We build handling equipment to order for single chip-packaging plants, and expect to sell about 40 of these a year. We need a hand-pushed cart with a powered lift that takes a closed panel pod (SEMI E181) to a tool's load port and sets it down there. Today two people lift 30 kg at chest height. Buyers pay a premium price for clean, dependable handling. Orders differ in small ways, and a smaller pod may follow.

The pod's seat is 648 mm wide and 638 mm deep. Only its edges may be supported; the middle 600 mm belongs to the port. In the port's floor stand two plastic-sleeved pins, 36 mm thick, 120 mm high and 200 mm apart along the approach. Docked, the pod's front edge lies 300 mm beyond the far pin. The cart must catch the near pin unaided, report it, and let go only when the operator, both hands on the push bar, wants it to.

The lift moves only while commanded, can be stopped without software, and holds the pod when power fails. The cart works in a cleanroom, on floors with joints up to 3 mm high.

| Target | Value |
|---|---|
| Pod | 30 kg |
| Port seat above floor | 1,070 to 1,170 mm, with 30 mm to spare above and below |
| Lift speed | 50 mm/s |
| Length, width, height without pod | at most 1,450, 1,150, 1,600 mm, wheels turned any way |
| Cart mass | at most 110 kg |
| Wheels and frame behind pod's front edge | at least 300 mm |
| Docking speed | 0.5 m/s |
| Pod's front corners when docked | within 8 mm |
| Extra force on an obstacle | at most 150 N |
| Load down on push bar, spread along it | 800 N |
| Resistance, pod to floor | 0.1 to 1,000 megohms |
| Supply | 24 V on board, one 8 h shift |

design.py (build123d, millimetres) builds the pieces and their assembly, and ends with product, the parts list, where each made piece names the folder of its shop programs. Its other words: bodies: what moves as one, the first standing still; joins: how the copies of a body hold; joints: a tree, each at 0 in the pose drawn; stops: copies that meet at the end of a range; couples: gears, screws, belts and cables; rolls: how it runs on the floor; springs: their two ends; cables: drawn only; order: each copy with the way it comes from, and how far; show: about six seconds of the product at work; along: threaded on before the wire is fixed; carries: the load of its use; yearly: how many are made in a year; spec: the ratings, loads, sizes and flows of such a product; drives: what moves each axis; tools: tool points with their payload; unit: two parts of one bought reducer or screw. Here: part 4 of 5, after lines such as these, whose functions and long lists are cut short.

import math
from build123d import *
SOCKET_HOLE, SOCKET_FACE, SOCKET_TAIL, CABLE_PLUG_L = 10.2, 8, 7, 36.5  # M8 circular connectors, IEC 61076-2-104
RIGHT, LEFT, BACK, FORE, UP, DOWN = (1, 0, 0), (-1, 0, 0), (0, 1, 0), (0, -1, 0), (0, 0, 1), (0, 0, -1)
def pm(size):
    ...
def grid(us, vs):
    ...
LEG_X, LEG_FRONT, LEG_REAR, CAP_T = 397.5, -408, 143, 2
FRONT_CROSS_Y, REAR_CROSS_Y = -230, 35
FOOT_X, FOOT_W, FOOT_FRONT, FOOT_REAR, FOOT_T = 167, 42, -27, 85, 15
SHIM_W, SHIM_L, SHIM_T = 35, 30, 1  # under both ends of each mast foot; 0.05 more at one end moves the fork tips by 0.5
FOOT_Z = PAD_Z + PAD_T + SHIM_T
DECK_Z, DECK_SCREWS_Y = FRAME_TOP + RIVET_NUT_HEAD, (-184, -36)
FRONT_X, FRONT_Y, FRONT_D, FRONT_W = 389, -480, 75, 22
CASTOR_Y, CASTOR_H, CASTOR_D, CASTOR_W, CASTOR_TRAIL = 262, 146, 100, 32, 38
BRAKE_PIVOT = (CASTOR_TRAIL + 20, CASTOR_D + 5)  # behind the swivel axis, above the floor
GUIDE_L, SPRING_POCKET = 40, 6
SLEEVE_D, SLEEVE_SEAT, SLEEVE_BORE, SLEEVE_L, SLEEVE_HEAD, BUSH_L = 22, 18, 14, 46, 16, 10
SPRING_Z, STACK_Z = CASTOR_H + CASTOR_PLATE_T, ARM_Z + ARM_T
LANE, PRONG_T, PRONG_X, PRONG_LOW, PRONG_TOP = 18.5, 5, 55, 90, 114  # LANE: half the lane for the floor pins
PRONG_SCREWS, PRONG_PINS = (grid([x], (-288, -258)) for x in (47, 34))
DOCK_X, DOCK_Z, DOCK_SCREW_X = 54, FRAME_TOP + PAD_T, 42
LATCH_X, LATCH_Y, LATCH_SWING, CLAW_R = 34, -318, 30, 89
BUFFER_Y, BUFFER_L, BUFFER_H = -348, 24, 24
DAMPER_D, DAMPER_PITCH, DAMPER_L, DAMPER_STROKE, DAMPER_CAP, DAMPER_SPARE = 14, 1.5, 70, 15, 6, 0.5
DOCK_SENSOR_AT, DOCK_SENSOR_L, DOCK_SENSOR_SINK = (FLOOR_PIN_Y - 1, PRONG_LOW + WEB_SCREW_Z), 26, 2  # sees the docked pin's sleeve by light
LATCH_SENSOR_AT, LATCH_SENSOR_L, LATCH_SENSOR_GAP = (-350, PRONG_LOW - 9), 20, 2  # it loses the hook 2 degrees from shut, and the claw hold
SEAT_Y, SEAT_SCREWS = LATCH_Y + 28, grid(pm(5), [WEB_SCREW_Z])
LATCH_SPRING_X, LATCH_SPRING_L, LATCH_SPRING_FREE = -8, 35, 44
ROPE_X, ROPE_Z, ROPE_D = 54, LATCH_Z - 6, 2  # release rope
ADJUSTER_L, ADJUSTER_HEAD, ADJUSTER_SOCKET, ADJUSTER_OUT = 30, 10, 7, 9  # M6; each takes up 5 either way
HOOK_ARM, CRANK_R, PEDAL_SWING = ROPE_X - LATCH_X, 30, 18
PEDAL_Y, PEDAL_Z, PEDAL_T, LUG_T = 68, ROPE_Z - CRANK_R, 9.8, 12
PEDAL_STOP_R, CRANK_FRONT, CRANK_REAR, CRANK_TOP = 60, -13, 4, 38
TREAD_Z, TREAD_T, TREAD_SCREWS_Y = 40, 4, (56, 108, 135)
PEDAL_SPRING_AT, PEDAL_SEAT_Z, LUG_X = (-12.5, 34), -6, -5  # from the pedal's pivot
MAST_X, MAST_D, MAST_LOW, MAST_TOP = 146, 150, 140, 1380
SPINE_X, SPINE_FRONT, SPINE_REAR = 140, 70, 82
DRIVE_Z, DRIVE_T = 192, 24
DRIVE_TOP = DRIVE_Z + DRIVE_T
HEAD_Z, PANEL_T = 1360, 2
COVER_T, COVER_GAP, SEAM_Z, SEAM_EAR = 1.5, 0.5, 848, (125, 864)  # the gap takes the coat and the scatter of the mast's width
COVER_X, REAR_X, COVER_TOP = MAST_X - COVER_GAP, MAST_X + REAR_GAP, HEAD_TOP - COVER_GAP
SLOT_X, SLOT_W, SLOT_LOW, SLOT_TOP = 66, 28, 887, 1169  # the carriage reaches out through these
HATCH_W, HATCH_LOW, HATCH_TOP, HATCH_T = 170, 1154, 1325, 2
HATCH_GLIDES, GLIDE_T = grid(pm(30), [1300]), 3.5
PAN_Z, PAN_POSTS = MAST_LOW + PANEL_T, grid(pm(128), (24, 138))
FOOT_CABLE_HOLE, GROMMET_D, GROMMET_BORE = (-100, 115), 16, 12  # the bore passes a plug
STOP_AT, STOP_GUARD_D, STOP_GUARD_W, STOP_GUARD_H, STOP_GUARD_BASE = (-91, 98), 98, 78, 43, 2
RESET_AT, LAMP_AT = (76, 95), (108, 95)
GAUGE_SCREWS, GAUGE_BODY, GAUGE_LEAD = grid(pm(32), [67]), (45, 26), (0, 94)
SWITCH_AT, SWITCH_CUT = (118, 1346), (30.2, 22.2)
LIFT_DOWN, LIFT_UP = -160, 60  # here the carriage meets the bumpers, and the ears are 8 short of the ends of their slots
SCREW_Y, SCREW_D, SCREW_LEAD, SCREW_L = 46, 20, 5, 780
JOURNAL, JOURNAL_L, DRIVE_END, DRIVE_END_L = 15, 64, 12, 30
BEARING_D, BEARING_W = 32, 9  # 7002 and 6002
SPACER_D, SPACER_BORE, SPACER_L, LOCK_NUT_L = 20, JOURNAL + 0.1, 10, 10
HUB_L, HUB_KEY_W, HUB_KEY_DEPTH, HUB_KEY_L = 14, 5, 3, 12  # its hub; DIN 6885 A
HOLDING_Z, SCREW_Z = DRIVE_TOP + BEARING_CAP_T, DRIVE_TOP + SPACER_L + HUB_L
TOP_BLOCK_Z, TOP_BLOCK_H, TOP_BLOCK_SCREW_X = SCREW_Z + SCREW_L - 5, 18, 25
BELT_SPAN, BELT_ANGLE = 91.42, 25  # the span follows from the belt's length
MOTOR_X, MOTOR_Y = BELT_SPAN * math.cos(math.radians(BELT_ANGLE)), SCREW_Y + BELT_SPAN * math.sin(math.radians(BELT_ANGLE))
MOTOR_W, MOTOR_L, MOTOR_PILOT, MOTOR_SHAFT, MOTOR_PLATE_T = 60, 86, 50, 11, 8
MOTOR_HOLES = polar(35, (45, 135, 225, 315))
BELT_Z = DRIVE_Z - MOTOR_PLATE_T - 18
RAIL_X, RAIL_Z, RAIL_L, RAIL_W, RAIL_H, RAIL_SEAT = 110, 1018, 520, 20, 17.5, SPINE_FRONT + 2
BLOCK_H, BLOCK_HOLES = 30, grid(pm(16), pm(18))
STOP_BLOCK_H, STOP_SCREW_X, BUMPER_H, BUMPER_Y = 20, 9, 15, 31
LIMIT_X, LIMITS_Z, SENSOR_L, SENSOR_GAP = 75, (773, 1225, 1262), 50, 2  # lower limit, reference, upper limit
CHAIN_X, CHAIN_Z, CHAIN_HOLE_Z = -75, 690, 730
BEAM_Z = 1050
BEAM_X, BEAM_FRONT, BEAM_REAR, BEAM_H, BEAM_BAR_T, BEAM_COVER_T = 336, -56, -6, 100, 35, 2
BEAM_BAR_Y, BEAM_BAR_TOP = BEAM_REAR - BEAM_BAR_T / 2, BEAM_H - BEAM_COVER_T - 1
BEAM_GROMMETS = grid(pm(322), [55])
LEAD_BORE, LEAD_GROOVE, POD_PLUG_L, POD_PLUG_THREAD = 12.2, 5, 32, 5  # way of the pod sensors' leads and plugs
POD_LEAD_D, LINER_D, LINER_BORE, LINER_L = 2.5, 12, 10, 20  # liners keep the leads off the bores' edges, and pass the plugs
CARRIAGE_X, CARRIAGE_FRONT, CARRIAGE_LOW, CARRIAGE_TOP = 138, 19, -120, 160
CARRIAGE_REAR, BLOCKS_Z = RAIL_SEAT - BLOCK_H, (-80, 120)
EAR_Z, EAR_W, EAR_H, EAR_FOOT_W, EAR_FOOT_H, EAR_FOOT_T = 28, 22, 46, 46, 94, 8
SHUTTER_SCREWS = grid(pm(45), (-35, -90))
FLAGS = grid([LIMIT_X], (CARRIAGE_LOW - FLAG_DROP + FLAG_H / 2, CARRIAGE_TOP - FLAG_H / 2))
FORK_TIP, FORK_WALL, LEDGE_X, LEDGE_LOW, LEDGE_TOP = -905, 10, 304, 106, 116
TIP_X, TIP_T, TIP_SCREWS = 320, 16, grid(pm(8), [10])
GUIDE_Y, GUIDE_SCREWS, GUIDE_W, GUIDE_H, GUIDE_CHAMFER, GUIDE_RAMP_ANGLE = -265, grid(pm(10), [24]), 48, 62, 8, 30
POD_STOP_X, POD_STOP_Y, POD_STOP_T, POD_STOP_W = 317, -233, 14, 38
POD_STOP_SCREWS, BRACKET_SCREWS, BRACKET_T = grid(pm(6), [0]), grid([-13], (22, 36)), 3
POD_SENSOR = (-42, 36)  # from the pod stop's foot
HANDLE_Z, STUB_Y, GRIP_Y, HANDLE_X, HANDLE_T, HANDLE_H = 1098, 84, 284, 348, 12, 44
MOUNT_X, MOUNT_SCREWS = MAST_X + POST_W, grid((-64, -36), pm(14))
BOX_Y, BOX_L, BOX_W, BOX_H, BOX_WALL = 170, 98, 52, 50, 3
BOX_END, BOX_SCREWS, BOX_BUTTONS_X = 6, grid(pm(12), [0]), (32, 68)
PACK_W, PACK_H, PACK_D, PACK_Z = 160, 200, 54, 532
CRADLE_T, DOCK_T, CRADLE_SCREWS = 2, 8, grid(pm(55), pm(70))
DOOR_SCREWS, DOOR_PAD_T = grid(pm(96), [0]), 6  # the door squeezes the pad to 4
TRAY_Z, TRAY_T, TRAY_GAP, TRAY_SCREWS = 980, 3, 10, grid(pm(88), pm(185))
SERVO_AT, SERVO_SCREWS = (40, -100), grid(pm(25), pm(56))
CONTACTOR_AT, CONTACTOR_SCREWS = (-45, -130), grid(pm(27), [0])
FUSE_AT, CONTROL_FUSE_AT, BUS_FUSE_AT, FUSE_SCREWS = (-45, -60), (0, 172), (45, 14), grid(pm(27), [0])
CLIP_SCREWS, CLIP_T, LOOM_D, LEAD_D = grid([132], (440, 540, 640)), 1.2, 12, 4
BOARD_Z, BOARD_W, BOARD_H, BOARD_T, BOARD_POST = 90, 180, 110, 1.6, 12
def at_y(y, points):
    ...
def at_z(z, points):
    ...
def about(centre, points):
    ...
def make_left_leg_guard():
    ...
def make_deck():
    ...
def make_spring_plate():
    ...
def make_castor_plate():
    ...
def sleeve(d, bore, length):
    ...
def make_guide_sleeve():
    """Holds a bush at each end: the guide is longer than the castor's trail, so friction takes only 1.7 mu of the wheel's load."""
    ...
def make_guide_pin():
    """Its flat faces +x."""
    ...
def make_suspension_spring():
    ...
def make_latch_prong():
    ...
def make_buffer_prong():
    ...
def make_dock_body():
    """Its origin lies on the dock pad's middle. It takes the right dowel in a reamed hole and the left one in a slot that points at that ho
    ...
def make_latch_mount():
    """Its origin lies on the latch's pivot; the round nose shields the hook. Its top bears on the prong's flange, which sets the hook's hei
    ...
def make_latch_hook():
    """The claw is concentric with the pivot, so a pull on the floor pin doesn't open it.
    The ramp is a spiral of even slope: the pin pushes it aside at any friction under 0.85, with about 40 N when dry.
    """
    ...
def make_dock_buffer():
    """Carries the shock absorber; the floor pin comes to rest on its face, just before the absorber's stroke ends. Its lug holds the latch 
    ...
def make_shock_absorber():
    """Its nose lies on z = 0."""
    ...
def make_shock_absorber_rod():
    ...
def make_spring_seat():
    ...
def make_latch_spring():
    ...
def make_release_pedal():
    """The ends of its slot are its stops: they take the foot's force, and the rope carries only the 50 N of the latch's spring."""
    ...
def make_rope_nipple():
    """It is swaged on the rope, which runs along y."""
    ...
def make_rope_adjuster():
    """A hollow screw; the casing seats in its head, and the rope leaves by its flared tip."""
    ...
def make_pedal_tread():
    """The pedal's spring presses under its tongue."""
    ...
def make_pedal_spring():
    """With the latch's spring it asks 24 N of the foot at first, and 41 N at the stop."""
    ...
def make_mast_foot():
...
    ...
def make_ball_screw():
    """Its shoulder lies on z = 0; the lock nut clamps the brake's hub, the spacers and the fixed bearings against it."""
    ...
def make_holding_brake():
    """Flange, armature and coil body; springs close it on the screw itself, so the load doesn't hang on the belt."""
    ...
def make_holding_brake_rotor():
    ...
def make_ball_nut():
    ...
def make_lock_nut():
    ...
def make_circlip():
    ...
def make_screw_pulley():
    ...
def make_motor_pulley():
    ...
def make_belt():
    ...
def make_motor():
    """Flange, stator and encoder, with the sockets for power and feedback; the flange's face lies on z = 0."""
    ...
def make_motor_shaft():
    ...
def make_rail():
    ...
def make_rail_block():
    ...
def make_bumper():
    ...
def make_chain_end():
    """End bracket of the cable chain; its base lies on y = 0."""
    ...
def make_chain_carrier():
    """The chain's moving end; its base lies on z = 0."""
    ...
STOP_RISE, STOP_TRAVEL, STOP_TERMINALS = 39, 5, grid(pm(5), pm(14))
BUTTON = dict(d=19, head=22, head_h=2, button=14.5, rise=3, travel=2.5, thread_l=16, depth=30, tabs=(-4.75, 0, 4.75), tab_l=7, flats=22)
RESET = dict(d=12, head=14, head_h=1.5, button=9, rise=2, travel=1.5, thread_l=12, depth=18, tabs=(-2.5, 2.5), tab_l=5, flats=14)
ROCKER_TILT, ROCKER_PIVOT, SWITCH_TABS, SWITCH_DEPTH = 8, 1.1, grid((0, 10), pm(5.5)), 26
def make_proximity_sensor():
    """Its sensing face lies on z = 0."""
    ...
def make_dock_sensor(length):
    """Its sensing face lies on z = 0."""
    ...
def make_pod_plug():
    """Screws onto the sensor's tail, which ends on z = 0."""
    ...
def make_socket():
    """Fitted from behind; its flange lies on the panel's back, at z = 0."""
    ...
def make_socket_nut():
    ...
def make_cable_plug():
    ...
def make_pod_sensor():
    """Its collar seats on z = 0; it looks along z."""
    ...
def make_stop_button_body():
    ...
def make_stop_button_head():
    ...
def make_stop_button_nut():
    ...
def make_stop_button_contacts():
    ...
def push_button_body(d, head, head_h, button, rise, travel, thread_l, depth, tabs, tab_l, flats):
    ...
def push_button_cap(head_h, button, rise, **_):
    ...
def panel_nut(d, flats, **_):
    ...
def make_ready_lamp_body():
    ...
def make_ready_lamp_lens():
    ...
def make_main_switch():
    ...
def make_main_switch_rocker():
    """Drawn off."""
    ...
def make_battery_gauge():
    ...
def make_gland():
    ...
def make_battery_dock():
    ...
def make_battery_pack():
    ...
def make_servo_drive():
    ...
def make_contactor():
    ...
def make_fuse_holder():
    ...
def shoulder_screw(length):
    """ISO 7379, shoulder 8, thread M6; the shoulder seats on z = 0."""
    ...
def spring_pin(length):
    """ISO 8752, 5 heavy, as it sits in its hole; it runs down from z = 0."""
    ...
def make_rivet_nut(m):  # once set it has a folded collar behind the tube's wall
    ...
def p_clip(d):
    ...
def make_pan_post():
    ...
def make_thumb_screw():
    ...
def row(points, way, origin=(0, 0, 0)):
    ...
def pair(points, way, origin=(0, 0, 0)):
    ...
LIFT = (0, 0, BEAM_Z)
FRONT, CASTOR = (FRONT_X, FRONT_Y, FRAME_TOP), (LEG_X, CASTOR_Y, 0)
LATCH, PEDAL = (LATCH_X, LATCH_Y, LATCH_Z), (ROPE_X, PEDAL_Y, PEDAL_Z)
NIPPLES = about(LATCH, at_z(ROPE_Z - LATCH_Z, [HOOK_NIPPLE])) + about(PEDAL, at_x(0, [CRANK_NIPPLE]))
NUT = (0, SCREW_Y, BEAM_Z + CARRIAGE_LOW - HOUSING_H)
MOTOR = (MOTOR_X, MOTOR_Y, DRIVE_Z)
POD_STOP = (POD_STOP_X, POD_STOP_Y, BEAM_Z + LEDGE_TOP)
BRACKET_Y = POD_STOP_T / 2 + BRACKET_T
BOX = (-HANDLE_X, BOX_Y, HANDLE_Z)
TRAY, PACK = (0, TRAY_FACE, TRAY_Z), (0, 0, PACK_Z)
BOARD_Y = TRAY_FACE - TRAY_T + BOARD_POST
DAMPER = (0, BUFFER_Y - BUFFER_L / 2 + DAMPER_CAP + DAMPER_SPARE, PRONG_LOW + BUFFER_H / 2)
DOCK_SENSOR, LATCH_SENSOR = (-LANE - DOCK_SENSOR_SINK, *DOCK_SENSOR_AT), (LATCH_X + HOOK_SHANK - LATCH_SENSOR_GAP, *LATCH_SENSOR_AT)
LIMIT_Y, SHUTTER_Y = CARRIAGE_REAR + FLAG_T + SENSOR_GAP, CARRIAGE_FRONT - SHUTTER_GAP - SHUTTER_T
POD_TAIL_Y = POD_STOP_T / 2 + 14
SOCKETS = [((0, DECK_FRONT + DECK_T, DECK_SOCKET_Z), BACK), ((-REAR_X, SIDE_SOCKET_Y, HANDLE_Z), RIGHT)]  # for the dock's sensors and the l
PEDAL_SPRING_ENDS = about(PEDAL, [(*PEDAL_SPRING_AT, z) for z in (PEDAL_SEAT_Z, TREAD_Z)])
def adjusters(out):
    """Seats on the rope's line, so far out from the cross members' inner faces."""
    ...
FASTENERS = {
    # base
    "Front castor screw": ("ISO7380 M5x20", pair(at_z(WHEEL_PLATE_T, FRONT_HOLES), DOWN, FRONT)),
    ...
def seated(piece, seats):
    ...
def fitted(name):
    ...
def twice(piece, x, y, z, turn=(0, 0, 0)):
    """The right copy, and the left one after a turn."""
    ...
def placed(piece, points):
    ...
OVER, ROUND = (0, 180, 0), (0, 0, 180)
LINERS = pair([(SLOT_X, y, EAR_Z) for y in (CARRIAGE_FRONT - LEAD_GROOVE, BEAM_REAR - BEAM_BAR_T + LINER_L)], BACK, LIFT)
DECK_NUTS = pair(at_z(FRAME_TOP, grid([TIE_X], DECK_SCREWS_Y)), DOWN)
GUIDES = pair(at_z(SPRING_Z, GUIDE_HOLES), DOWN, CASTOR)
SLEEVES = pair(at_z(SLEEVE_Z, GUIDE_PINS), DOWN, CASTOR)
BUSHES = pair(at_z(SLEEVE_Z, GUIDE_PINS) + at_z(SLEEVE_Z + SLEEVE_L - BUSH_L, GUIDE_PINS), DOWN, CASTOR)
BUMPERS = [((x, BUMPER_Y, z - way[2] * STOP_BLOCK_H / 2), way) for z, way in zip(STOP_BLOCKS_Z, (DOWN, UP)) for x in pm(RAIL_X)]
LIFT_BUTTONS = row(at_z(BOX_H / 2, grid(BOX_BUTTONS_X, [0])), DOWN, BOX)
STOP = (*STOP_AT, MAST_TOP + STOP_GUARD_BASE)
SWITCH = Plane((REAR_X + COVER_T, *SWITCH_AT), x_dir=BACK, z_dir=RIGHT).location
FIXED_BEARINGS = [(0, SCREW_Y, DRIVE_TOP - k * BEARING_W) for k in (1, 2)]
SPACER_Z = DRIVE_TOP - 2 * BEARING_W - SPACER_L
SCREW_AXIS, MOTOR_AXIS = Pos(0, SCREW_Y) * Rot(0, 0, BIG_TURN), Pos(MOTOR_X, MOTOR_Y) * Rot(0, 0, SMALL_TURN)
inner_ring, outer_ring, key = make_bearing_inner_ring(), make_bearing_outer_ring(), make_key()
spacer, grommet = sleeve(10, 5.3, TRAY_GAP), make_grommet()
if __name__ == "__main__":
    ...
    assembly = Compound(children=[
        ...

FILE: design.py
        Pos(-LEG_X, 0, 0) * make_left_leg_guard(),  # Left leg guard-1
        Pos(0, 0, DECK_Z) * make_deck(),  # Deck-1
        *seated(make_rivet_nut(4), DECK_NUTS),  # Deck nut
        # wheels
        *twice(make_front_castor_bracket(), *FRONT),  # Front castor bracket
        *twice(make_front_wheel(), FRONT_X, FRONT_Y, FRONT_D / 2),  # Front wheel
        *twice(make_spring_plate(), LEG_X, CASTOR_Y, STACK_Z),  # Spring plate
        *twice(make_castor_plate(), LEG_X, CASTOR_Y, CASTOR_H),  # Castor plate
        *seated(make_suspension_spring(), GUIDES),  # Suspension spring
        *seated(shoulder_screw(GUIDE_L), GUIDES),  # Guide bolt
        *[Pos(at) * Rot(0, 0, turn) * make_guide_pin() for (at, _), turn in zip(SLEEVES, (0, 180, 180, 0))],  # Guide pin
        *seated(make_guide_sleeve(), SLEEVES),  # Guide sleeve
        *seated(sleeve(SLEEVE_BORE, 12, BUSH_L), BUSHES),  # Guide bush
        *twice(make_rear_castor_plate(), LEG_X, CASTOR_Y, CASTOR_H),  # Rear castor top
        *twice(make_rear_castor_fork(), *CASTOR),  # Rear castor fork
        *twice(make_rear_castor_guard(), LEG_X, CASTOR_Y + CASTOR_TRAIL, 0),  # Rear castor guard
        *twice(make_rear_castor_pedal(), LEG_X, CASTOR_Y + BRAKE_PIVOT[0], BRAKE_PIVOT[1]),  # Rear castor brake
        *twice(make_rear_wheel(), LEG_X, CASTOR_Y + CASTOR_TRAIL, CASTOR_D / 2),  # Rear wheel
        # dock
        Pos(0, FRONT_CROSS_Y, DOCK_Z) * make_dock_body(),  # Dock body-1
        Location() * make_latch_prong(),  # Latch prong-1
        Location() * make_buffer_prong(),  # Buffer prong-1
        Pos(LATCH) * make_latch_mount(),  # Latch mount-1
        Pos(LATCH_X, LATCH_Y, ROPE_Z) * make_latch_hook(),  # Latch hook-1
        *seated(shoulder_screw(12), [(LATCH, UP)]),  # Latch pivot
        *seated(spring_pin(12), pair(at_z(PRONG_TOP - PRONG_T, PRONG_PINS), UP)),  # Prong pin
        *seated(spring_pin(20), [((LATCH_SPRING_X + LATCH_SPRING_L - 6, SEAT_Y, ROPE_Z), RIGHT)]),  # Latch spring pin
        Pos(0, BUFFER_Y, PRONG_LOW) * make_dock_buffer(),  # Dock buffer-1
        Pos(0, SEAT_Y, PRONG_LOW) * make_spring_seat(),  # Spring seat-1

        *seated(make_latch_spring(), [((LATCH_SPRING_X, SEAT_Y, ROPE_Z), LEFT)]),  # Latch spring
        *seated(make_shock_absorber(), [(DAMPER, BACK)]),  # Shock absorber
        *seated(make_shock_absorber_rod(), [(DAMPER, BACK)]),  # Shock absorber rod
        *seated(make_dock_sensor(DOCK_SENSOR_L), [(DOCK_SENSOR, RIGHT)]),  # Dock sensor
        *seated(make_dock_sensor(LATCH_SENSOR_L), [(LATCH_SENSOR, RIGHT)]),  # Latch sensor
        Pos(NIPPLES[0]) * make_rope_nipple(),  # Rope nipple-1
        Pos(NIPPLES[1]) * Rot(0, 90, 0) * make_rope_nipple(),  # Rope nipple-2
        *seated(make_rivet_nut(6), adjusters(0)),  # Adjuster nut
        *seated(make_rope_adjuster(), adjusters(ADJUSTER_OUT)),  # Rope adjuster
        Pos(PEDAL) * make_release_pedal(),  # Release pedal-1
        Pos(ROPE_X, PEDAL_Y, PEDAL_Z + TREAD_Z) * make_pedal_tread(),  # Pedal tread-1
        Pos(PEDAL_SPRING_ENDS[0]) * make_pedal_spring(),  # Pedal spring-1
        *seated(shoulder_screw(10), [((ROPE_X + LUG_X, PEDAL_Y, PEDAL_Z), LEFT)]),  # Pedal pivot
        *seated(shoulder_screw(10), [((ROPE_X + LUG_X, PEDAL_Y + PEDAL_STOP_R, PEDAL_Z), LEFT)]),  # Pedal stop
        # mast
        *[Pos(x, y, FOOT_Z - SHIM_T) * Rot(0, 0, turn) * make_foot_shim() for y, turn in ((FOOT_FRONT, 0), (FOOT_REAR, 180)) for x in pm(FOOT_X)],  # Foot shim
        *twice(make_mast_foot(), FOOT_X, 0, FOOT_Z),  # Mast foot
        Pos(MAST_X, 0, 0) * make_right_post(),  # Right post-1
        Pos(-MAST_X, 0, 0) * make_left_post(),  # Left post-1
        Pos(SPINE_X, 0, 0) * make_right_side_plate(),  # Right side plate-1
        Pos(-SPINE_X, 0, 0) * make_left_side_plate(),  # Left side plate-1
        Pos(0, SPINE_FRONT, 0) * make_spine(),  # Spine-1
        Pos(0, 0, DRIVE_Z) * make_drive_plate(),  # Drive plate-1
        Pos(0, 0, HEAD_Z) * make_head_plate(),  # Head plate-1
        # lift drive
        *twice(make_rail(), RAIL_X, RAIL_SEAT, RAIL_Z),  # Rail
        *placed(make_rail_block(), about(LIFT, at_y(RAIL_SEAT, grid(pm(RAIL_X), BLOCKS_Z)))),  # Rail block
        *[Pos(x, SPINE_FRONT, z) * Rot(0, turn, 0) * make_stop_block() for z, turn in zip(STOP_BLOCKS_Z, (0, 180)) for x in pm(RAIL_X)],  # Stop block
        *seated(make_bumper(), BUMPERS),  # Bumper
        SCREW_AXIS * Pos(0, 0, SCREW_Z) * make_ball_screw(),  # Ball screw-1
        Pos(NUT) * make_ball_nut(),  # Ball nut-1
        Pos(NUT) * make_nut_housing(),  # Nut housing-1
        *placed(inner_ring, FIXED_BEARINGS),  # Fixed bearing inner
        *placed(outer_ring, FIXED_BEARINGS),  # Fixed bearing outer
        Pos(0, SCREW_Y, DRIVE_TOP) * make_bearing_cap(),  # Bearing cap-1
        *placed(make_bearing_spacer(), [(0, SCREW_Y, z) for z in (SPACER_Z, DRIVE_TOP)]),  # Bearing spacer
        Pos(0, SCREW_Y, HOLDING_Z) * make_holding_brake(),  # Holding brake-1
        SCREW_AXIS * Pos(0, 0, SCREW_Z - HUB_L) * make_holding_brake_rotor(),  # Holding brake rotor-1
        SCREW_AXIS * Pos(JOURNAL / 2 - HUB_KEY_DEPTH, 0, SCREW_Z - HUB_L / 2) * Rot(0, 90, 0) * make_key(HUB_KEY_W, HUB_KEY_L),  # Hub key-1
        Pos(0, SCREW_Y, SPACER_Z - LOCK_NUT_L) * make_lock_nut(),  # Lock nut-1
        Pos(0, SCREW_Y, TOP_BLOCK_Z) * make_top_bearing_block(),  # Top bearing block-1
        Pos(0, SCREW_Y, SCREW_Z + SCREW_L) * inner_ring,  # Top bearing inner-1
        Pos(0, SCREW_Y, SCREW_Z + SCREW_L) * outer_ring,  # Top bearing outer-1
        Pos(0, SCREW_Y, SCREW_Z + SCREW_L + BEARING_W) * make_circlip(),  # Circlip-1
        SCREW_AXIS * Pos(DRIVE_END / 2 - KEY_DEPTH, 0, BELT_Z - 2) * Rot(0, 90, 0) * key,  # Key-1
        MOTOR_AXIS * Pos(MOTOR_SHAFT / 2 - KEY_DEPTH, 0, BELT_Z + 6) * Rot(0, 90, 0) * key,  # Key-2
        SCREW_AXIS * Pos(0, 0, BIG_PULLEY_Z) * make_screw_pulley(),  # Screw pulley-1
        MOTOR_AXIS * Pos(0, 0, SMALL_PULLEY_Z) * Rot(180, 0, 0) * make_motor_pulley(),  # Motor pulley-1
        Pos(0, SCREW_Y, BELT_Z) * Rot(0, 0, BELT_ANGLE) * make_belt(),  # Belt-1
        Pos(MOTOR) * make_motor(),  # Motor-1
        MOTOR_AXIS * Pos(0, 0, DRIVE_Z) * make_motor_shaft(),  # Motor shaft-1
        Pos(MOTOR_X, MOTOR_Y, DRIVE_Z - MOTOR_PLATE_T) * make_motor_plate(),  # Motor plate-1
        *seated(make_proximity_sensor(), row(at_y(LIMIT_Y, grid([LIMIT_X], LIMITS_Z)), FORE)),  # Limit sensor
        *placed(make_limit_flag(), about(LIFT, at_y(CARRIAGE_REAR, FLAGS))),  # Limit flag
        Pos(CHAIN_X, SPINE_FRONT, CHAIN_Z) * make_chain_end(),  # Chain end-1
        Pos(CHAIN_X, BUMPER_Y, BEAM_Z + CARRIAGE_LOW) * make_chain_carrier(),  # Chain carrier-1
        # carriage and forks
        Pos(0, CARRIAGE_FRONT, BEAM_Z) * make_carriage(),  # Carriage-1
        *twice(make_ear(), SLOT_X, CARRIAGE_FRONT, BEAM_Z + EAR_Z),  # Ear
        *seated(spacer, row(at_y(CARRIAGE_FRONT, SHUTTER_SCREWS), BACK, LIFT)),  # Shutter spacer
        Pos(0, SHUTTER_Y, BEAM_Z) * make_slot_shutter(),  # Slot shutter-1
        Pos(LIFT) * make_crossbeam(),  # Crossbeam-1
        *seated(sleeve(LINER_D, LINER_BORE, LINER_L), LINERS),  # Lead liner
        Pos(LIFT) * make_beam_cover(),  # Beam cover-1
        Pos(BEAM_X, 0, BEAM_Z) * make_right_end_plate(),  # Right end plate-1
        Pos(-BEAM_X, 0, BEAM_Z) * make_left_end_plate(),  # Left end plate-1
        Pos(BEAM_X, 0, BEAM_Z) * make_right_fork_arm(),  # Right fork arm-1
        Pos(-BEAM_X, 0, BEAM_Z) * make_left_fork_arm(),  # Left fork arm-1
        Pos(TIP_X, FORK_TIP, BEAM_Z + LEDGE_TOP) * make_right_tip_locator(),  # Right tip locator-1
        Pos(-TIP_X, FORK_TIP, BEAM_Z + LEDGE_TOP) * make_left_tip_locator(),  # Left tip locator-1
        *twice(make_side_guide(), BEAM_X, GUIDE_Y, BEAM_Z + LEDGE_TOP, ROUND),  # Side guide
        *twice(make_pod_stop(), *POD_STOP),  # Pod stop
        *twice(make_sensor_bracket(), POD_STOP_X, POD_STOP_Y + BRACKET_Y - BRACKET_T / 2, POD_STOP[2], ROUND),  # Sensor bracket
        *seated(make_pod_sensor(), pair(at_y(POD_STOP_T / 2, [POD_SENSOR]), BACK, POD_STOP)),  # Pod sensor
        *seated(make_pod_plug(), pair(at_y(POD_TAIL_Y, [POD_SENSOR]), FORE, POD_STOP)),  # Pod plug
        # covers
        Pos(MAST_X, 0, 0) * make_right_cover_rail(),  # Right cover rail-1
        Pos(-MAST_X, 0, 0) * make_left_cover_rail(),  # Left cover rail-1
        Location() * make_upper_cover(),  # Upper cover-1
        Location() * make_lower_cover(),  # Lower cover-1
        Pos(0, BEAM_REAR, 0) * make_hatch(),  # Hatch-1
        *twice(make_hatch_bracket(), SLOT_X, 0, BEAM_Z + BEAM_BAR_TOP),  # Hatch bracket
        *seated(make_hatch_glide(), row(at_y(BEAM_REAR + HATCH_T, HATCH_GLIDES), FORE)),  # Hatch glide
        Location() * make_rear_cover(),  # Rear cover-1
        Pos(0, MAST_D, PACK_Z) * make_battery_door(),  # Battery door-1
        Pos(0, MAST_D, PACK_Z) * make_door_pad(),  # Door pad-1
        *seated(make_thumb_screw(), row(at_y(MAST_D + COVER_T, DOOR_SCREWS), FORE, PACK)),  # Door screw
        Pos(0, 0, PAN_Z) * make_floor_pan(),  # Floor pan-1
        *placed(grommet, [(*FOOT_CABLE_HOLE, PAN_Z), (*GAUGE_LEAD, MAST_TOP)]),  # Grommet
        *seated(grommet, row(at_y(BEAM_FRONT, BEAM_GROMMETS), BACK, LIFT)),  # Beam grommet
        *seated(make_pan_post(), row(at_z(DRIVE_Z, PAN_POSTS), UP)),  # Pan post
        # controls
        Pos(0, 0, MAST_TOP) * make_control_plate(),  # Control plate-1
        Pos(*STOP_AT, MAST_TOP) * make_stop_guard(),  # Stop guard-1
        Pos(STOP) * make_stop_button_body(),  # Stop button body-1
        Pos(STOP) * make_stop_button_head(),  # Stop button head-1
        Pos(*STOP_AT, MAST_TOP) * make_stop_button_nut(),  # Stop button nut-1
        Pos(STOP) * Rot(0, 0, 90) * make_stop_button_contacts(),  # Stop button contacts-1
        Pos(0, 0, MAST_TOP) * make_gauge_housing(),  # Gauge housing-1
        Pos(0, 0, MAST_TOP) * GAUGE_FACE.location * make_battery_gauge(),  # Battery gauge-1
        Pos(*RESET_AT, MAST_TOP) * push_button_body(**RESET),  # Reset button body-1
        Pos(*RESET_AT, MAST_TOP) * push_button_cap(**RESET),  # Reset button cap-1
        Pos(*RESET_AT, MAST_TOP) * panel_nut(**RESET),  # Reset button nut-1
        Pos(*LAMP_AT, MAST_TOP) * make_ready_lamp_body(),  # Ready lamp body-1
        Pos(*LAMP_AT, MAST_TOP) * make_ready_lamp_lens(),  # Ready lamp lens-1
        Pos(*LAMP_AT, MAST_TOP) * panel_nut(12, 15),  # Ready lamp nut-1
        SWITCH * make_main_switch(),  # Main switch-1
        SWITCH * make_main_switch_rocker(),  # Main switch rocker-1
        *seated(make_gland(), row([(BOX_L + 2, 0, 0)], LEFT, BOX)),  # Gland
        *seated(make_socket(), SOCKETS),  # Socket
        *seated(make_socket_nut(), SOCKETS),  # Socket nut
        *seated(make_cable_plug(), SOCKETS),  # Cable plug
        # handlebar
        *twice(make_handle_mount(), MOUNT_X, STUB_Y, HANDLE_Z, OVER),  # Handle mount
        *seated(make_handle_stub(), pair([(MOUNT_X, STUB_Y, HANDLE_Z)], LEFT)),  # Handle stub
        Pos(HANDLE_X, STUB_Y, HANDLE_Z) * make_right_handle_arm(),  # Right handle arm-1
        Pos(-HANDLE_X, STUB_Y, HANDLE_Z) * make_left_handle_arm(),  # Left handle arm-1
        Pos(0, GRIP_Y, HANDLE_Z) * Rot(0, 90, 0) * make_grip(),  # Grip-1
        *seated(make_grip_plug(), pair([(HANDLE_X, GRIP_Y, HANDLE_Z)], RIGHT)),  # Grip plug
        Pos(BOX) * make_button_box(),  # Button box-1
        Pos(BOX) * Pos(BOX_L, 0, 0) * make_button_box_lid(),  # Button box lid-1
        *seated(push_button_body(**BUTTON), LIFT_BUTTONS),  # Lift button body
        *seated(push_button_cap(**BUTTON), LIFT_BUTTONS),  # Lift button cap
        *seated(panel_nut(**BUTTON), row(at_z(PANEL_T - BOX_WALL + BOX_H / 2, grid(BOX_BUTTONS_X, [0])), DOWN, BOX)),  # Lift button nut
        # battery and electrics
        Pos(0, SPINE_REAR, PACK_Z) * make_battery_cradle(),  # Battery cradle-1
        Pos(0, SPINE_REAR + CRADLE_T, PACK_Z) * make_battery_dock(),  # Battery dock-1
        Pos(0, SPINE_REAR + CRADLE_T + DOCK_T, PACK_Z) * make_battery_pack(),  # Battery pack-1
        Pos(TRAY) * make_electrical_plate(),  # Electrical plate-1
        *seated(spacer, row(at_y(-TRAY_T - TRAY_GAP, TRAY_SCREWS), FORE, TRAY)),  # Plate spacer
        *placed(make_servo_drive(), about(TRAY, at_y(0, [SERVO_AT]))),  # Servo drive
        *placed(make_contactor(), about(TRAY, at_y(0, [CONTACTOR_AT]))),  # Contactor
        *placed(make_fuse_holder(), about(TRAY, at_y(0, [FUSE_AT]))),  # Fuse holder
        *placed(make_fuse_holder(), about(TRAY, at_y(0, [CONTROL_FUSE_AT]))),  # Control fuse holder
        *placed(make_fuse_holder(), about(TRAY, at_y(0, [BUS_FUSE_AT]))),  # Bus fuse holder
        *placed(Rot(-90, 0, 0) * p_clip(LOOM_D), at_y(SPINE_REAR, CLIP_SCREWS)),  # Loom clip
        *placed(Rot(-90, 0, 180) * p_clip(LEAD_D), at_y(SPINE_REAR, [(-x, z) for x, z in CLIP_SCREWS])),  # Lead clip
        Plane((0, BOARD_Y, TRAY_Z + BOARD_Z), x_dir=LEFT, z_dir=BACK).location * make_controller_board(),  # Controller board-1
        # fasteners
        *fitted("Front castor screw"),  # Front castor screw
        *fitted("Front castor nut"),  # Front castor nut
        *fitted("Leg guard screw"),  # Leg guard screw
        *fitted("Spring plate screw"),  # Spring plate screw
        *fitted("Guide pin screw"),  # Guide pin screw
        *fitted("Rear castor screw"),  # Rear castor screw
        *fitted("Deck screw"),  # Deck screw
        *fitted("Gland nut"),  # Gland nut
        *fitted("Dock dowel"),  # Dock dowel
        *fitted("Dock screw"),  # Dock screw
        *fitted("Prong screw"),  # Prong screw
        *fitted("Latch mount screw"),  # Latch mount screw
        *fitted("Dock buffer screw"),  # Dock buffer screw
        *fitted("Spring seat screw"),  # Spring seat screw
        *fitted("Sunk buffer screw"),  # Sunk buffer screw
        *fitted("Shock absorber nut"),  # Shock absorber nut
        *fitted("Latch stop pin"),  # Latch stop pin
        *fitted("Spring spigot screw"),  # Spring spigot screw
        *fitted("Dock sensor nut"),  # Dock sensor nut
        *fitted("Tread screw"),  # Tread screw
        *fitted("Latch sensor nut"),  # Latch sensor nut
        *fitted("Adjuster lock nut"),  # Adjuster lock nut
        *fitted("Mast dowel"),  # Mast dowel
        *fitted("Foot washer"),  # Foot washer
        *fitted("Foot screw"),  # Foot screw
        *fitted("Post foot screw"),  # Post foot screw
        *fitted("Post screw"),  # Post screw
        *fitted("Side plate screw"),  # Side plate screw
        *fitted("Drive plate screw"),  # Drive plate screw
        *fitted("Head plate screw"),  # Head plate screw
        *fitted("Post head screw"),  # Post head screw
        *fitted("Rail screw"),  # Rail screw
        *fitted("Block screw"),  # Block screw
        *fitted("Stop block screw"),  # Stop block screw
        *fitted("Top block screw"),  # Top block screw
        *fitted("Bearing cap screw"),  # Bearing cap screw
        *fitted("Holding brake screw"),  # Holding brake screw
        *fitted("Flag screw"),  # Flag screw
        *fitted("Ball nut screw"),  # Ball nut screw
        *fitted("Nut housing screw"),  # Nut housing screw
        *fitted("Motor screw"),  # Motor screw
        *fitted("Motor plate screw"),  # Motor plate screw
        *fitted("Screw pulley set screw"),  # Screw pulley set screw
        *fitted("Motor pulley set screw"),  # Motor pulley set screw
        *fitted("Limit sensor nut"),  # Limit sensor nut
        *fitted("Chain end screw"),  # Chain end screw
        *fitted("Chain carrier screw"),  # Chain carrier screw
        *fitted("Ear screw"),  # Ear screw
        *fitted("Shutter screw"),  # Shutter screw
        *fitted("Beam screw"),  # Beam screw
        *fitted("Beam cover screw"),  # Beam cover screw
        *fitted("End plate screw"),  # End plate screw
        *fitted("End plate dowel"),  # End plate dowel
        *fitted("Fork screw"),  # Fork screw
        *fitted("Fork dowel"),  # Fork dowel
        *fitted("Tip locator screw"),  # Tip locator screw
        *fitted("Side guide screw"),  # Side guide screw
        *fitted("Pod stop screw"),  # Pod stop screw
        *fitted("Sensor bracket screw"),  # Sensor bracket screw
        *fitted("Pod sensor nut"),  # Pod sensor nut
        *fitted("Cover rail screw"),  # Cover rail screw
        *fitted("Front cover screw"),  # Front cover screw
        *fitted("Rear cover screw"),  # Rear cover screw
        *fitted("Hatch nut"),  # Hatch nut
        *fitted("Hatch screw"),  # Hatch screw
        *fitted("Hatch bracket screw"),  # Hatch bracket screw
        *fitted("Door nut"),  # Door nut
        *fitted("Pan screw"),  # Pan screw
        *fitted("Control plate washer"),  # Control plate washer
        *fitted("Control plate screw"),  # Control plate screw
        *fitted("Gauge housing screw"),  # Gauge housing screw
        *fitted("Handle mount screw"),  # Handle mount screw
        *fitted("Handle arm screw"),  # Handle arm screw
        *fitted("Button box screw"),  # Button box screw
        *fitted("Box lid screw"),  # Box lid screw
        *fitted("Cradle screw"),  # Cradle screw
        *fitted("Electrical plate screw"),  # Electrical plate screw
        *fitted("Component nut"),  # Component nut
        *fitted("Component screw"),  # Component screw
        *fitted("Clip screw"),  # Clip screw
        *fitted("Board standoff"),  # Board standoff
        *fitted("Board screw"),  # Board screw
    ])


# ================================================================ the product
def copies(name, *numbers):
    """The names of a piece's copies; of a fastener, all of them unless numbers are given."""
    return [f"{name}-{k}" for k in numbers or range(1, len(FASTENERS[name][1]) + 1)]


def numbered(name, count):
    return copies(name, *range(1, count + 1))


def right(name):
    return copies(name)[:len(copies(name)) // 2]


def left(name):
    return copies(name)[len(copies(name)) // 2:]


def made(material, finish, *names):
    return {name: {"folder": name.lower().replace(" ", "_"), "material": material, "finish": finish} for name in names}


def bought(name, material, finish, grams, *threads, **more):
    return {"bought": name, "material": material, "finish": finish, "grams": grams, **({"threads": list(threads)} if threads else {}), **more}


def thread(male, d, pitch, start, end):
    return {"male": male, "d": d, "pitch": pitch, "from": start, "to": end}


def put(names, way=UP, travel=80):
    return {"put": [names] if isinstance(names, str) else names, "from": way, "travel": travel}


def steered(names, *moves):
    return {"put": [names] if isinstance(names, str) else names, "path": list(moves)}


def driven(name, only=None):
    """One step for each way that these fasteners go in."""
    standard, seats = FASTENERS[name]
    ways = {}
    for copy, (_, way) in zip(copies(name), seats):
        if only is None or copy in only:
            ways.setdefault(way, []).append(copy)
    length = float(standard.partition("x")[2] or 0)
    return [put(names, tuple(-v for v in way), max(length + 8, 16)) for way, names in ways.items()]


def group(name, *steps):
    return {"group": name, "steps": list(steps)}


STAINLESS, ALUMINIUM, SHEET, ACETAL = "stainless steel 304", "aluminium 6061-T6", "aluminium 5052-H32", "acetal (POM)"
DARK, MID, LIGHT = "#565654 paint", "#6e6e6e paint", "#75757c paint"
DARK_ANODISED, GREEN_ANODISED = "#525250 anodised aluminium", "#2f6a30 anodised aluminium"
FIXED_CASTOR = "fixed castor, antistatic rubber 75 x 22, plate 70 x 44, 60 kg"
SWIVEL_CASTOR = "swivel castor with brake and foot guard, antistatic rubber 100 x 32, plate 100 x 85, 100 kg"
GUIDE_SET = "profile rail and carriage 20, standard, 520 long, two carriages, 17.8 kN"
SCREW_SET = "ball screw and nut 20 x 5, thread 780 long, 15.2 kN"
SERVO_MOTOR = "brushless servo motor 24 V 100 W, 0.32 N m, 3000 rpm, flange 60, with multi-turn absolute encoder"
HOLDING_BRAKE = "spring-applied brake 2 N m, 24 V 15 W, bore 15 with keyway, 76 x 37, flange"
SHOCK_ABSORBER = "self-compensating shock absorber M14 x 1.5, stroke 15, 20 J, with cap and return spring"
PANEL_SOCKET = "M8 panel socket, A-coded, 4 poles, with leads and nut M10 x 0.75, 30 V, 3 A"
PAIRED_BEARING = "angular contact ball bearing 7002, 15 x 32 x 9, sealed"
STOP_BUTTON = "emergency stop button 22 mm, 40 mm head, twist release, 2 NC"
LIFT_BUTTON, RESET_BUTTON = "panel push button 19 mm, momentary, raised, 5 A", "panel push button 12 mm, momentary, raised, 2 A"
READY_LAMP, MAIN_SWITCH = "signal lamp 12 mm, LED, 24 V 0.3 W", "rectangular rocker switch 32 x 25, cut-out 30.2 x 22.2, 2-pole, 16 A"
BATTERY = "lithium-ion battery pack 24 V 15 Ah with protection board, thermistor and plug-in dock"
SHOULDER_THREAD = thread(True, 6, 1, (0, 0, -2.6), (0, 0, -11))
SENSOR_THREAD = thread(True, 12, 1, (0, 0, 0), (0, 0, SENSOR_L - 3))

# Earth points: the seats under the screw heads and washers in the end plates, crossbeam, carriage, side plates, mast feet and wheel plates are masked, like the
# threads, and stay bare. Static runs by these screws from the forks over the ears, rails, spine and posts to the base, and off by the front wheels
PIECES = {
    **made(STAINLESS, DARK, "Leg", "Cross member", "Tie", "Leg cap", "Pedestal", "Pedestal gusset", "Mast pad", "Riser", "Riser gusset", "Rear arm",
           "Wheel plate", "Dock pad", "Pedal lug", "Right leg guard", "Left leg guard", "Deck", "Handle mount", "Right handle arm", "Left handle arm", "Hatch bracket"),
    **made(STAINLESS, "stainless steel", "Pedal tread", "Bearing cap", "Bearing spacer", "Sensor bracket", "Handle stub", "Grip", "Grip plug", "Guide sleeve"),
    **made(ALUMINIUM, DARK_ANODISED, "Spring plate", "Castor plate", "Dock body", "Latch mount", "Release pedal", "Mast foot", "Right post", "Left post",
           "Right end plate", "Left end plate", "Right fork arm", "Left fork arm"),
    **made(ALUMINIUM, "anodised aluminium", "Right side plate", "Left side plate", "Spine", "Drive plate", "Head plate", "Motor plate", "Top bearing block",
           "Stop block", "Nut housing", "Carriage", "Crossbeam", "Right cover rail", "Left cover rail"),
    **made(ALUMINIUM, GREEN_ANODISED, "Latch hook", "Dock buffer"),
    **made(SHEET, MID, "Upper cover", "Lower cover", "Control plate", "Battery door"),
    **made(SHEET, DARK, "Rear cover", "Beam cover", "Floor pan"),
    **made(SHEET, LIGHT, "Hatch"),
    **made(SHEET, "aluminium", "Battery cradle", "Electrical plate"),
    **made("structural steel S355", DARK, "Latch prong", "Buffer prong"),  # the cold-forming grade, S355MC
    **made("structural steel S355", "nickel", "Ear"),
    **made("structural steel S355", "zinc steel", "Limit flag"),
    **made("spring steel", "blackened steel", "Suspension spring", "Latch spring", "Pedal spring"),
    **made(ACETAL, "#d8d8de plastic", "Right tip locator", "Left tip locator", "Pod stop"),  # static-dissipative grades
    **made(ACETAL, "#4a4fa8 plastic", "Side guide"),
    **made(ACETAL, "#3f7d40 plastic", "Spring seat"),
    **made(ACETAL, "#38362f plastic", "Slot shutter"),
    **made("foam", "black foam", "Door pad"),
    **made("PA12", "#c8960f paint", "Stop guard"),
    **made("PA12", LIGHT, "Gauge housing", "Button box", "Button box lid"),
    **made("FR4", "green", "Controller board"),
    "Front castor bracket": bought(FIXED_CASTOR, "stainless steel", "#5c5c5c paint", 170),
    "Front wheel": bought(FIXED_CASTOR, "rubber", "black rubber", 105),
    "Rear castor top": bought(SWIVEL_CASTOR, "stainless steel", "stainless steel", 295),
    "Rear castor fork": bought(SWIVEL_CASTOR, "stainless steel", "stainless steel", 420),
    "Rear castor guard": bought(SWIVEL_CASTOR, "stainless steel", "#808080 paint", 220),
    "Rear castor brake": bought(SWIVEL_CASTOR, "stainless steel", "black paint", 62),
    "Rear wheel": bought(SWIVEL_CASTOR, "rubber", "#55555c rubber", 230),
    # shoulder screws, set screws and the lock nut go in with medium threadlocker
    "Guide bolt": bought("shoulder screw 8 x 40, M6, ISO 7379, 12.9", "alloy steel 12.9", "blackened steel", 23, SHOULDER_THREAD),
    "Latch pivot": bought("shoulder screw 8 x 12, M6, ISO 7379, 12.9", "alloy steel 12.9", "blackened steel", 12, SHOULDER_THREAD),
    **dict.fromkeys(("Pedal pivot", "Pedal stop"), bought("shoulder screw 8 x 10, M6, ISO 7379, 12.9", "alloy steel 12.9", "blackened steel", 11, SHOULDER_THREAD)),
    "Prong pin": bought("slotted spring pin ISO 8752 5 x 12, heavy duty, 17.54 kN", "spring steel", "oiled spring steel", 1.1),
    "Latch spring pin": bought("slotted spring pin ISO 8752 5 x 20, heavy duty, 17.54 kN", "spring steel", "oiled spring steel", 1.8),
    "Deck nut": bought("blind rivet nut M4, reduced head, sheet 0.5-3, steel", "zinc steel", "zinc steel", 1.1, thread(False, 4, 0.7, (0, 0, -5.5), (0, 0, -10))),
    "Guide bush": bought("wrapped composite bush 12 x 14 x 10", "mild steel strip with sintered bronze and PTFE lining", "tin-plated steel", 3),
    "Guide pin": bought("hardened and ground shaft 12 f7, 74 long, chamfered, with set screw flat", "bearing steel", "ground steel", 65),
    "Shock absorber": bought(SHOCK_ABSORBER, "steel", "nickel", 58, thread(True, DAMPER_D, DAMPER_PITCH, (0, 0, 0), (0, 0, 6 - DAMPER_L))),
    "Shock absorber rod": bought(SHOCK_ABSORBER, "steel", "bright steel", 7),
    "Rail": bought(GUIDE_SET, "bearing steel", "ground steel", 1150),
    "Rail block": bought(GUIDE_SET, "bearing steel", "ground steel", 300,
                         *[thread(False, 5, 0.8, (x, -BLOCK_H, z), (x, 6 - BLOCK_H, z)) for x, z in BLOCK_HOLES]),
    "Bumper": bought("rubber buffer 20 x 15, stud M6 x 18", "rubber", "black rubber", 14, thread(True, 6, 1, (0, 0, 0), (0, 0, -18))),
    "Ball screw": bought(SCREW_SET, "bearing steel", "bright steel", 1895, thread(True, JOURNAL, 1, (0, 0, -JOURNAL_L), (0, 0, 14 - JOURNAL_L))),
    "Ball nut": bought(SCREW_SET, "bearing steel", "grey steel", 338),
    "Fixed bearing inner": bought(PAIRED_BEARING, "bearing steel", "ground steel", 9),
    "Fixed bearing outer": bought(PAIRED_BEARING, "bearing steel", "ground steel", 22),
    "Top bearing inner": {"bought": "BEARING 6002"},
    "Top bearing outer": {"bought": "BEARING 6002"},
    "Lock nut": bought("bearing lock nut M15 x 1, 25 x 10", "steel", "blackened steel", 22, thread(False, JOURNAL, 1, (0, 0, 0), (0, 0, LOCK_NUT_L))),

    "Circlip": bought("shaft circlip DIN 471 15 x 1, groove 14.3 x 1.1", "spring steel", "blackened steel", 0.7, flexible=True),
    "Key": bought("parallel key DIN6885 A 4 x 4 x 16, steel C45", "steel C45", "bright steel", 1.9),
    "Hub key": bought("parallel key DIN6885 A 5 x 5 x 12, steel C45", "steel C45", "bright steel", 2.1),
    "Holding brake": bought(HOLDING_BRAKE, "mild steel S235", "zinc steel", 760),
    "Holding brake rotor": bought(HOLDING_BRAKE, "steel hub, aluminium disc with linings", "black linings", 60),
    "Screw pulley": bought("timing pulley HTD 5M, 48 teeth, 15 mm belt, bore 12, keyway", "aluminium 6061", "aluminium", 245,
                           thread(False, 5, 0.8, (0, DRIVE_END / 2, 4), (0, 18, 4))),
    "Motor pulley": bought("timing pulley HTD 5M, 16 teeth, 15 mm belt, bore 11, keyway", "aluminium 6061", "aluminium", 24,
                           thread(False, 4, 0.7, (0, MOTOR_SHAFT / 2, 4), (0, 11, 4))),
    "Belt": bought("timing belt round-tooth 5 mm, 15 wide, endless, 350 long, 70 teeth", "rubber", "black rubber", 18, flexible=True),
    "Motor": bought(SERVO_MOTOR, "aluminium", "black paint", 900, *[thread(False, 5, 0.8, (x, y, 0), (x, y, 10)) for x, y in MOTOR_HOLES]),
    "Motor shaft": bought(SERVO_MOTOR, "steel", "bright steel", 65),
    "Limit sensor": bought("inductive proximity sensor M12 x 1, PNP, normally closed, 24 V, 4 mm", "nickel brass", "nickel", 28, SENSOR_THREAD),
    "Dock sensor": bought("diffuse photoelectric sensor M8 x 1, background suppression, PNP, normally open, 24 V, 1 to 10 mm", "stainless steel",
                          "stainless steel", 8, thread(True, 8, 1, (0, 0, 0), (0, 0, DOCK_SENSOR_L - 2))),
    "Latch sensor": bought("inductive proximity sensor M8 x 1, flush, factor 1, PNP, normally open, 24 V, 3 mm, short", "nickel brass",
                           "nickel", 6, thread(True, 8, 1, (0, 0, 0), (0, 0, LATCH_SENSOR_L - 2))),
    "Rope nipple": bought("barrel nipple 8 x 7, swaged on wire rope 2 mm", "stainless steel", "stainless steel", 2.5),
    "Rope adjuster": bought("Bowden cable adjuster M6 x 30, for 5 mm casing", "brass", "nickel", 8, thread(True, 6, 1, (0, 0, 0), (0, 0, -ADJUSTER_L))),
    "Adjuster nut": bought("blind rivet nut M6, reduced head, sheet 0.5-3, steel", "zinc steel", "zinc steel", 3.4, thread(False, 6, 1, (0, 0, -5.5), (0, 0, -14))),
    "Foot shim": bought("slotted alignment shim 35 x 30, slot 9, 1 thick, from a set of 0.05 to 1", "stainless steel", "stainless steel", 6.5),
    "Pod sensor": bought("diffuse photoelectric sensor M8 x 1, PNP, 24 V, with M8 connector", "stainless steel", "stainless steel", 12,
                         thread(True, 8, 1, (0, 0, 0), (0, 0, -14))),
    "Pod plug": bought("cordset socket M8 A, 3 pins, straight, moulded, 60 V, 3 A", "TPU", "black plastic", 4, thread(False, 8, 1, (0, 0, 0), (0, 0, -POD_PLUG_THREAD))),
    "Socket": bought(PANEL_SOCKET, "nickel brass", "nickel", 5.8, thread(True, 10, 0.75, (0, 0, 0), (0, 0, SOCKET_FACE)),
                     thread(False, 8, 1, (0, 0, 1), (0, 0, SOCKET_FACE))),
    "Socket nut": bought(PANEL_SOCKET, "nickel brass", "nickel", 1, thread(False, 10, 0.75, (0, 0, COVER_T), (0, 0, COVER_T + 2.5))),
    "Cable plug": bought("circular cable plug M8 A, 4 pins, straight, 30 V, 3 A", "pa66", "#d8d8de plastic", 6, thread(True, 8, 1, (0, 0, 1.5), (0, 0, SOCKET_FACE))),
    "Chain end": bought("cable chain end bracket 10 x 12, fixed end", "pa6", "black plastic", 3),
    "Chain carrier": bought("cable chain end bracket 10 x 12, moving end", "pa6", "black plastic", 3),
    "Hatch glide": bought("self-adhesive nylon glide 12 x 3.5", "pa6", "grey plastic", 0.45),
    "Door screw": bought("knurled thumb screw M4 x 8, with collar, head 16 x 9.5", "stainless steel", "stainless steel", 8, thread(True, 4, 0.7, (0, 0, 0), (0, 0, -8))),
    "Pan post": bought("male-female hexagon standoff M4 x 50 + 8, 7 across flats, brass", "brass", "nickel", 17, thread(True, 4, 0.7, (0, 0, 0), (0, 0, -8)),
                       thread(False, 4, 0.7, (0, 0, DRIVE_Z - PAN_Z), (0, 0, DRIVE_Z - PAN_Z - 10))),
    **dict.fromkeys(("Plate spacer", "Shutter spacer"), bought("aluminium round spacer M5 x 10, plain, outside 10", "aluminium", "aluminium", 1.5)),
    "Stop button body": bought(STOP_BUTTON, "pa6", "#c8960f plastic", 14, thread(True, 22, 1.5, (0, 0, -0.5), (0, 0, -13))),
    "Stop button head": bought(STOP_BUTTON, "pa6", "#b5271d plastic", 14),
    "Stop button nut": bought(STOP_BUTTON, "pa6", "grey plastic", 4, thread(False, 22, 1.5, (0, 0, -2), (0, 0, -8))),
    "Stop button contacts": bought(STOP_BUTTON, "pa6", "grey plastic", 28),
    "Battery gauge": bought("battery gauge, LCD panel module 48 x 29, 8 to 70 V", "ABS", "black plastic", 18),
    "Reset button body": bought(RESET_BUTTON, "stainless steel 304", "stainless steel", 5, thread(True, 12, 0.75, (0, 0, 0), (0, 0, -12))),
    "Reset button cap": bought(RESET_BUTTON, "stainless steel 304", "#2d6a9f paint", 0.8),
    "Reset button nut": bought(RESET_BUTTON, "nickel brass", "nickel", 1.1, thread(False, 12, 0.75, (0, 0, -2), (0, 0, -5))),
    "Ready lamp body": bought(READY_LAMP, "stainless steel 304", "stainless steel", 6, thread(True, 12, 1, (0, 0, 0), (0, 0, -14))),
    "Ready lamp lens": bought(READY_LAMP, "PC", "#1f7a78 plastic", 0.6),
    "Ready lamp nut": bought(READY_LAMP, "nickel brass", "nickel", 2, thread(False, 12, 1, (0, 0, -2), (0, 0, -5))),
    "Lift button body": bought(LIFT_BUTTON, "stainless steel 304", "stainless steel", 21.6, thread(True, 19, 1, (0, 0, 0), (0, 0, -16))),
    "Lift button cap": bought(LIFT_BUTTON, "stainless steel 304", "stainless steel", 3.6),
    "Lift button nut": bought(LIFT_BUTTON, "nickel brass", "nickel", 4.2, thread(False, 19, 1, (0, 0, -2), (0, 0, -5))),
    "Main switch": bought(MAIN_SWITCH, "pa66", "#4a4a4a plastic", 12),
    "Main switch rocker": bought(MAIN_SWITCH, "pa66", "grey plastic", 4),
    "Gland": {"bought": "GLAND M12", "finish": "#d8d8de plastic"},
    **dict.fromkeys(("Grommet", "Beam grommet"), bought("rubber grommet for a 16 mm hole, 16 x 12, 2 mm panel", "rubber", "black rubber", 1.2, flexible=True)),
    "Lead liner": bought("polyamide tube 12 x 10, cut to 20", "PA12", "black plastic", 0.7),
    "Battery dock": bought(BATTERY, "PC-ABS", "black plastic", 210),
    "Battery pack": bought(BATTERY, "PC-ABS", "#22344f plastic", 2400),
    "Servo drive": bought("servo drive 24 V DC, 10 A, 20 A peak, step and direction, with logic supply, limit inputs, brake output and torque monitor",
                          "aluminium", "black paint", 300),
    "Contactor": bought("DC contactor 30 A, coil 24 V 3 W, with mirror contact", "PBT", "grey plastic", 140),
    "Fuse holder": bought("blade fuse holder with fuse 15 A 32 V", "pa66", "black plastic", 25),
    "Control fuse holder": bought("blade fuse holder with fuse 3 A 32 V", "pa66", "black plastic", 25),
    "Bus fuse holder": bought("blade fuse holder with fuse 1 A 32 V", "pa66", "black plastic", 25),
    "Loom clip": bought("nylon P-clip 12 mm, 10 wide, M4, black", "pa6", "black plastic", 0.95, flexible=True),
    "Lead clip": bought("nylon P-clip 4 mm, 10 wide, M4, black", "pa6", "black plastic", 0.55, flexible=True),
    **{name: {"bought": standard} for name, (standard, _) in FASTENERS.items()},
}

HANDS = {"right": 1, "left": 2}
BODIES = {
    "frame": ["Cross member-1"],
    "carriage": ["Carriage-1", "Nut housing-1", "Ball nut-1", "Chain carrier-1", "Crossbeam-1", "Beam cover-1", "Hatch-1", "Slot shutter-1",
                 *numbered("Rail block", 4), *numbered("Shutter spacer", 4), *numbered("Lead liner", 4),
                 *[f"{hand} {name}-1" for hand in ("Right", "Left") for name in ("end plate", "fork arm", "tip locator")],
                 *[copy for name in ("Ear", "Side guide", "Pod stop", "Sensor bracket", "Pod sensor", "Pod plug", "Beam grommet", "Limit flag", "Hatch bracket",
                                     "Hatch glide") for copy in numbered(name, 2)],
                 *[copy for name in ("Block screw", "Ball nut screw", "Nut housing screw", "Chain carrier screw", "Ear screw", "Beam screw", "Beam cover screw",
                                     "End plate screw", "End plate dowel", "Fork screw", "Fork dowel", "Tip locator screw", "Side guide screw",
                                     "Pod stop screw", "Sensor bracket screw", "Pod sensor nut", "Flag screw", "Shutter screw", "Hatch nut", "Hatch screw",
                                     "Hatch bracket screw") for copy in copies(name)]],
    "ball screw": ["Ball screw-1", *numbered("Fixed bearing inner", 2), *numbered("Bearing spacer", 2), "Lock nut-1", "Top bearing inner-1", "Circlip-1", "Key-1",
                   "Screw pulley-1", "Screw pulley set screw-1", "Holding brake rotor-1", "Hub key-1"],
    "rotor": ["Motor shaft-1", "Key-2", "Motor pulley-1", "Motor pulley set screw-1"],
    "latch": ["Latch hook-1", "Latch spring pin-1", "Rope nipple-1"],
    "pedal": ["Release pedal-1", "Pedal tread-1", "Spring spigot screw-2", "Rope nipple-2", *copies("Tread screw")],
    "shock absorber": ["Shock absorber rod-1"],
    "stop button": ["Stop button head-1"], "reset button": ["Reset button cap-1"], "up button": ["Lift button cap-1"], "down button": ["Lift button cap-2"],
    "main switch": ["Main switch rocker-1"],
}
JOINTS = [
    # from bumper to bumper; the limit sensors end the travel 8 short of each
    {"name": "lift", "type": "slide", "on": "frame", "moves": "carriage", "at": (0, SCREW_Y, BEAM_Z), "axis": UP, "range": [LIFT_DOWN, LIFT_UP]},
    {"name": "ball screw", "type": "hinge", "on": "frame", "moves": "ball screw", "at": (0, SCREW_Y, DRIVE_TOP), "axis": UP},
    {"name": "motor", "type": "hinge", "on": "frame", "moves": "rotor", "at": MOTOR, "axis": UP},
    {"name": "release pedal", "type": "hinge", "on": "frame", "moves": "pedal", "at": PEDAL, "axis": LEFT, "range": [0, PEDAL_SWING]},
    {"name": "shock absorber", "type": "slide", "on": "frame", "moves": "shock absorber", "at": DAMPER, "axis": BACK, "range": [0, DAMPER_STROKE]},
    {"name": "latch", "type": "hinge", "on": "frame", "moves": "latch", "at": LATCH, "axis": UP, "range": [0, LATCH_SWING]},
    {"name": "main switch", "type": "hinge", "on": "frame", "moves": "main switch", "at": (REAR_X + COVER_T + ROCKER_PIVOT, *SWITCH_AT), "axis": UP,
     "range": [0, 2 * ROCKER_TILT]},
    *[{"name": name, "type": "slide", "on": "frame", "moves": name, "at": at, "axis": DOWN, "range": [0, travel]}
      for name, at, travel in (("stop button", STOP, STOP_TRAVEL), ("reset button", (*RESET_AT, MAST_TOP), RESET["travel"]),
                               ("up button", LIFT_BUTTONS[0][0], BUTTON["travel"]), ("down button", LIFT_BUTTONS[1][0], BUTTON["travel"]))],
]
STOPS = [
    {"joint": "lift", "at": LIFT_DOWN, "between": ["Carriage-1", "Bumper-1"]},
    {"joint": "lift", "at": LIFT_UP, "between": ["Carriage-1", "Bumper-3"]},
    *[{"joint": "release pedal", "at": at, "between": ["Release pedal-1", "Pedal stop-1"]} for at in (0, PEDAL_SWING)],
    *[{"joint": "latch", "at": at, "between": ["Latch hook-1", "Latch stop pin-1"]} for at in (0, LATCH_SWING)],
]
SPRINGS = [{"copy": "Latch spring-1", "from": ["frame", (LATCH_SPRING_X, SEAT_Y, ROPE_Z)], "to": ["latch", (LATCH_SPRING_X + LATCH_SPRING_L, SEAT_Y, ROPE_Z)]},
           {"copy": "Pedal spring-1", "from": ["frame", PEDAL_SPRING_ENDS[0]], "to": ["pedal", PEDAL_SPRING_ENDS[1]]}]
WHEELS, CASTOR_STEPS = [], []
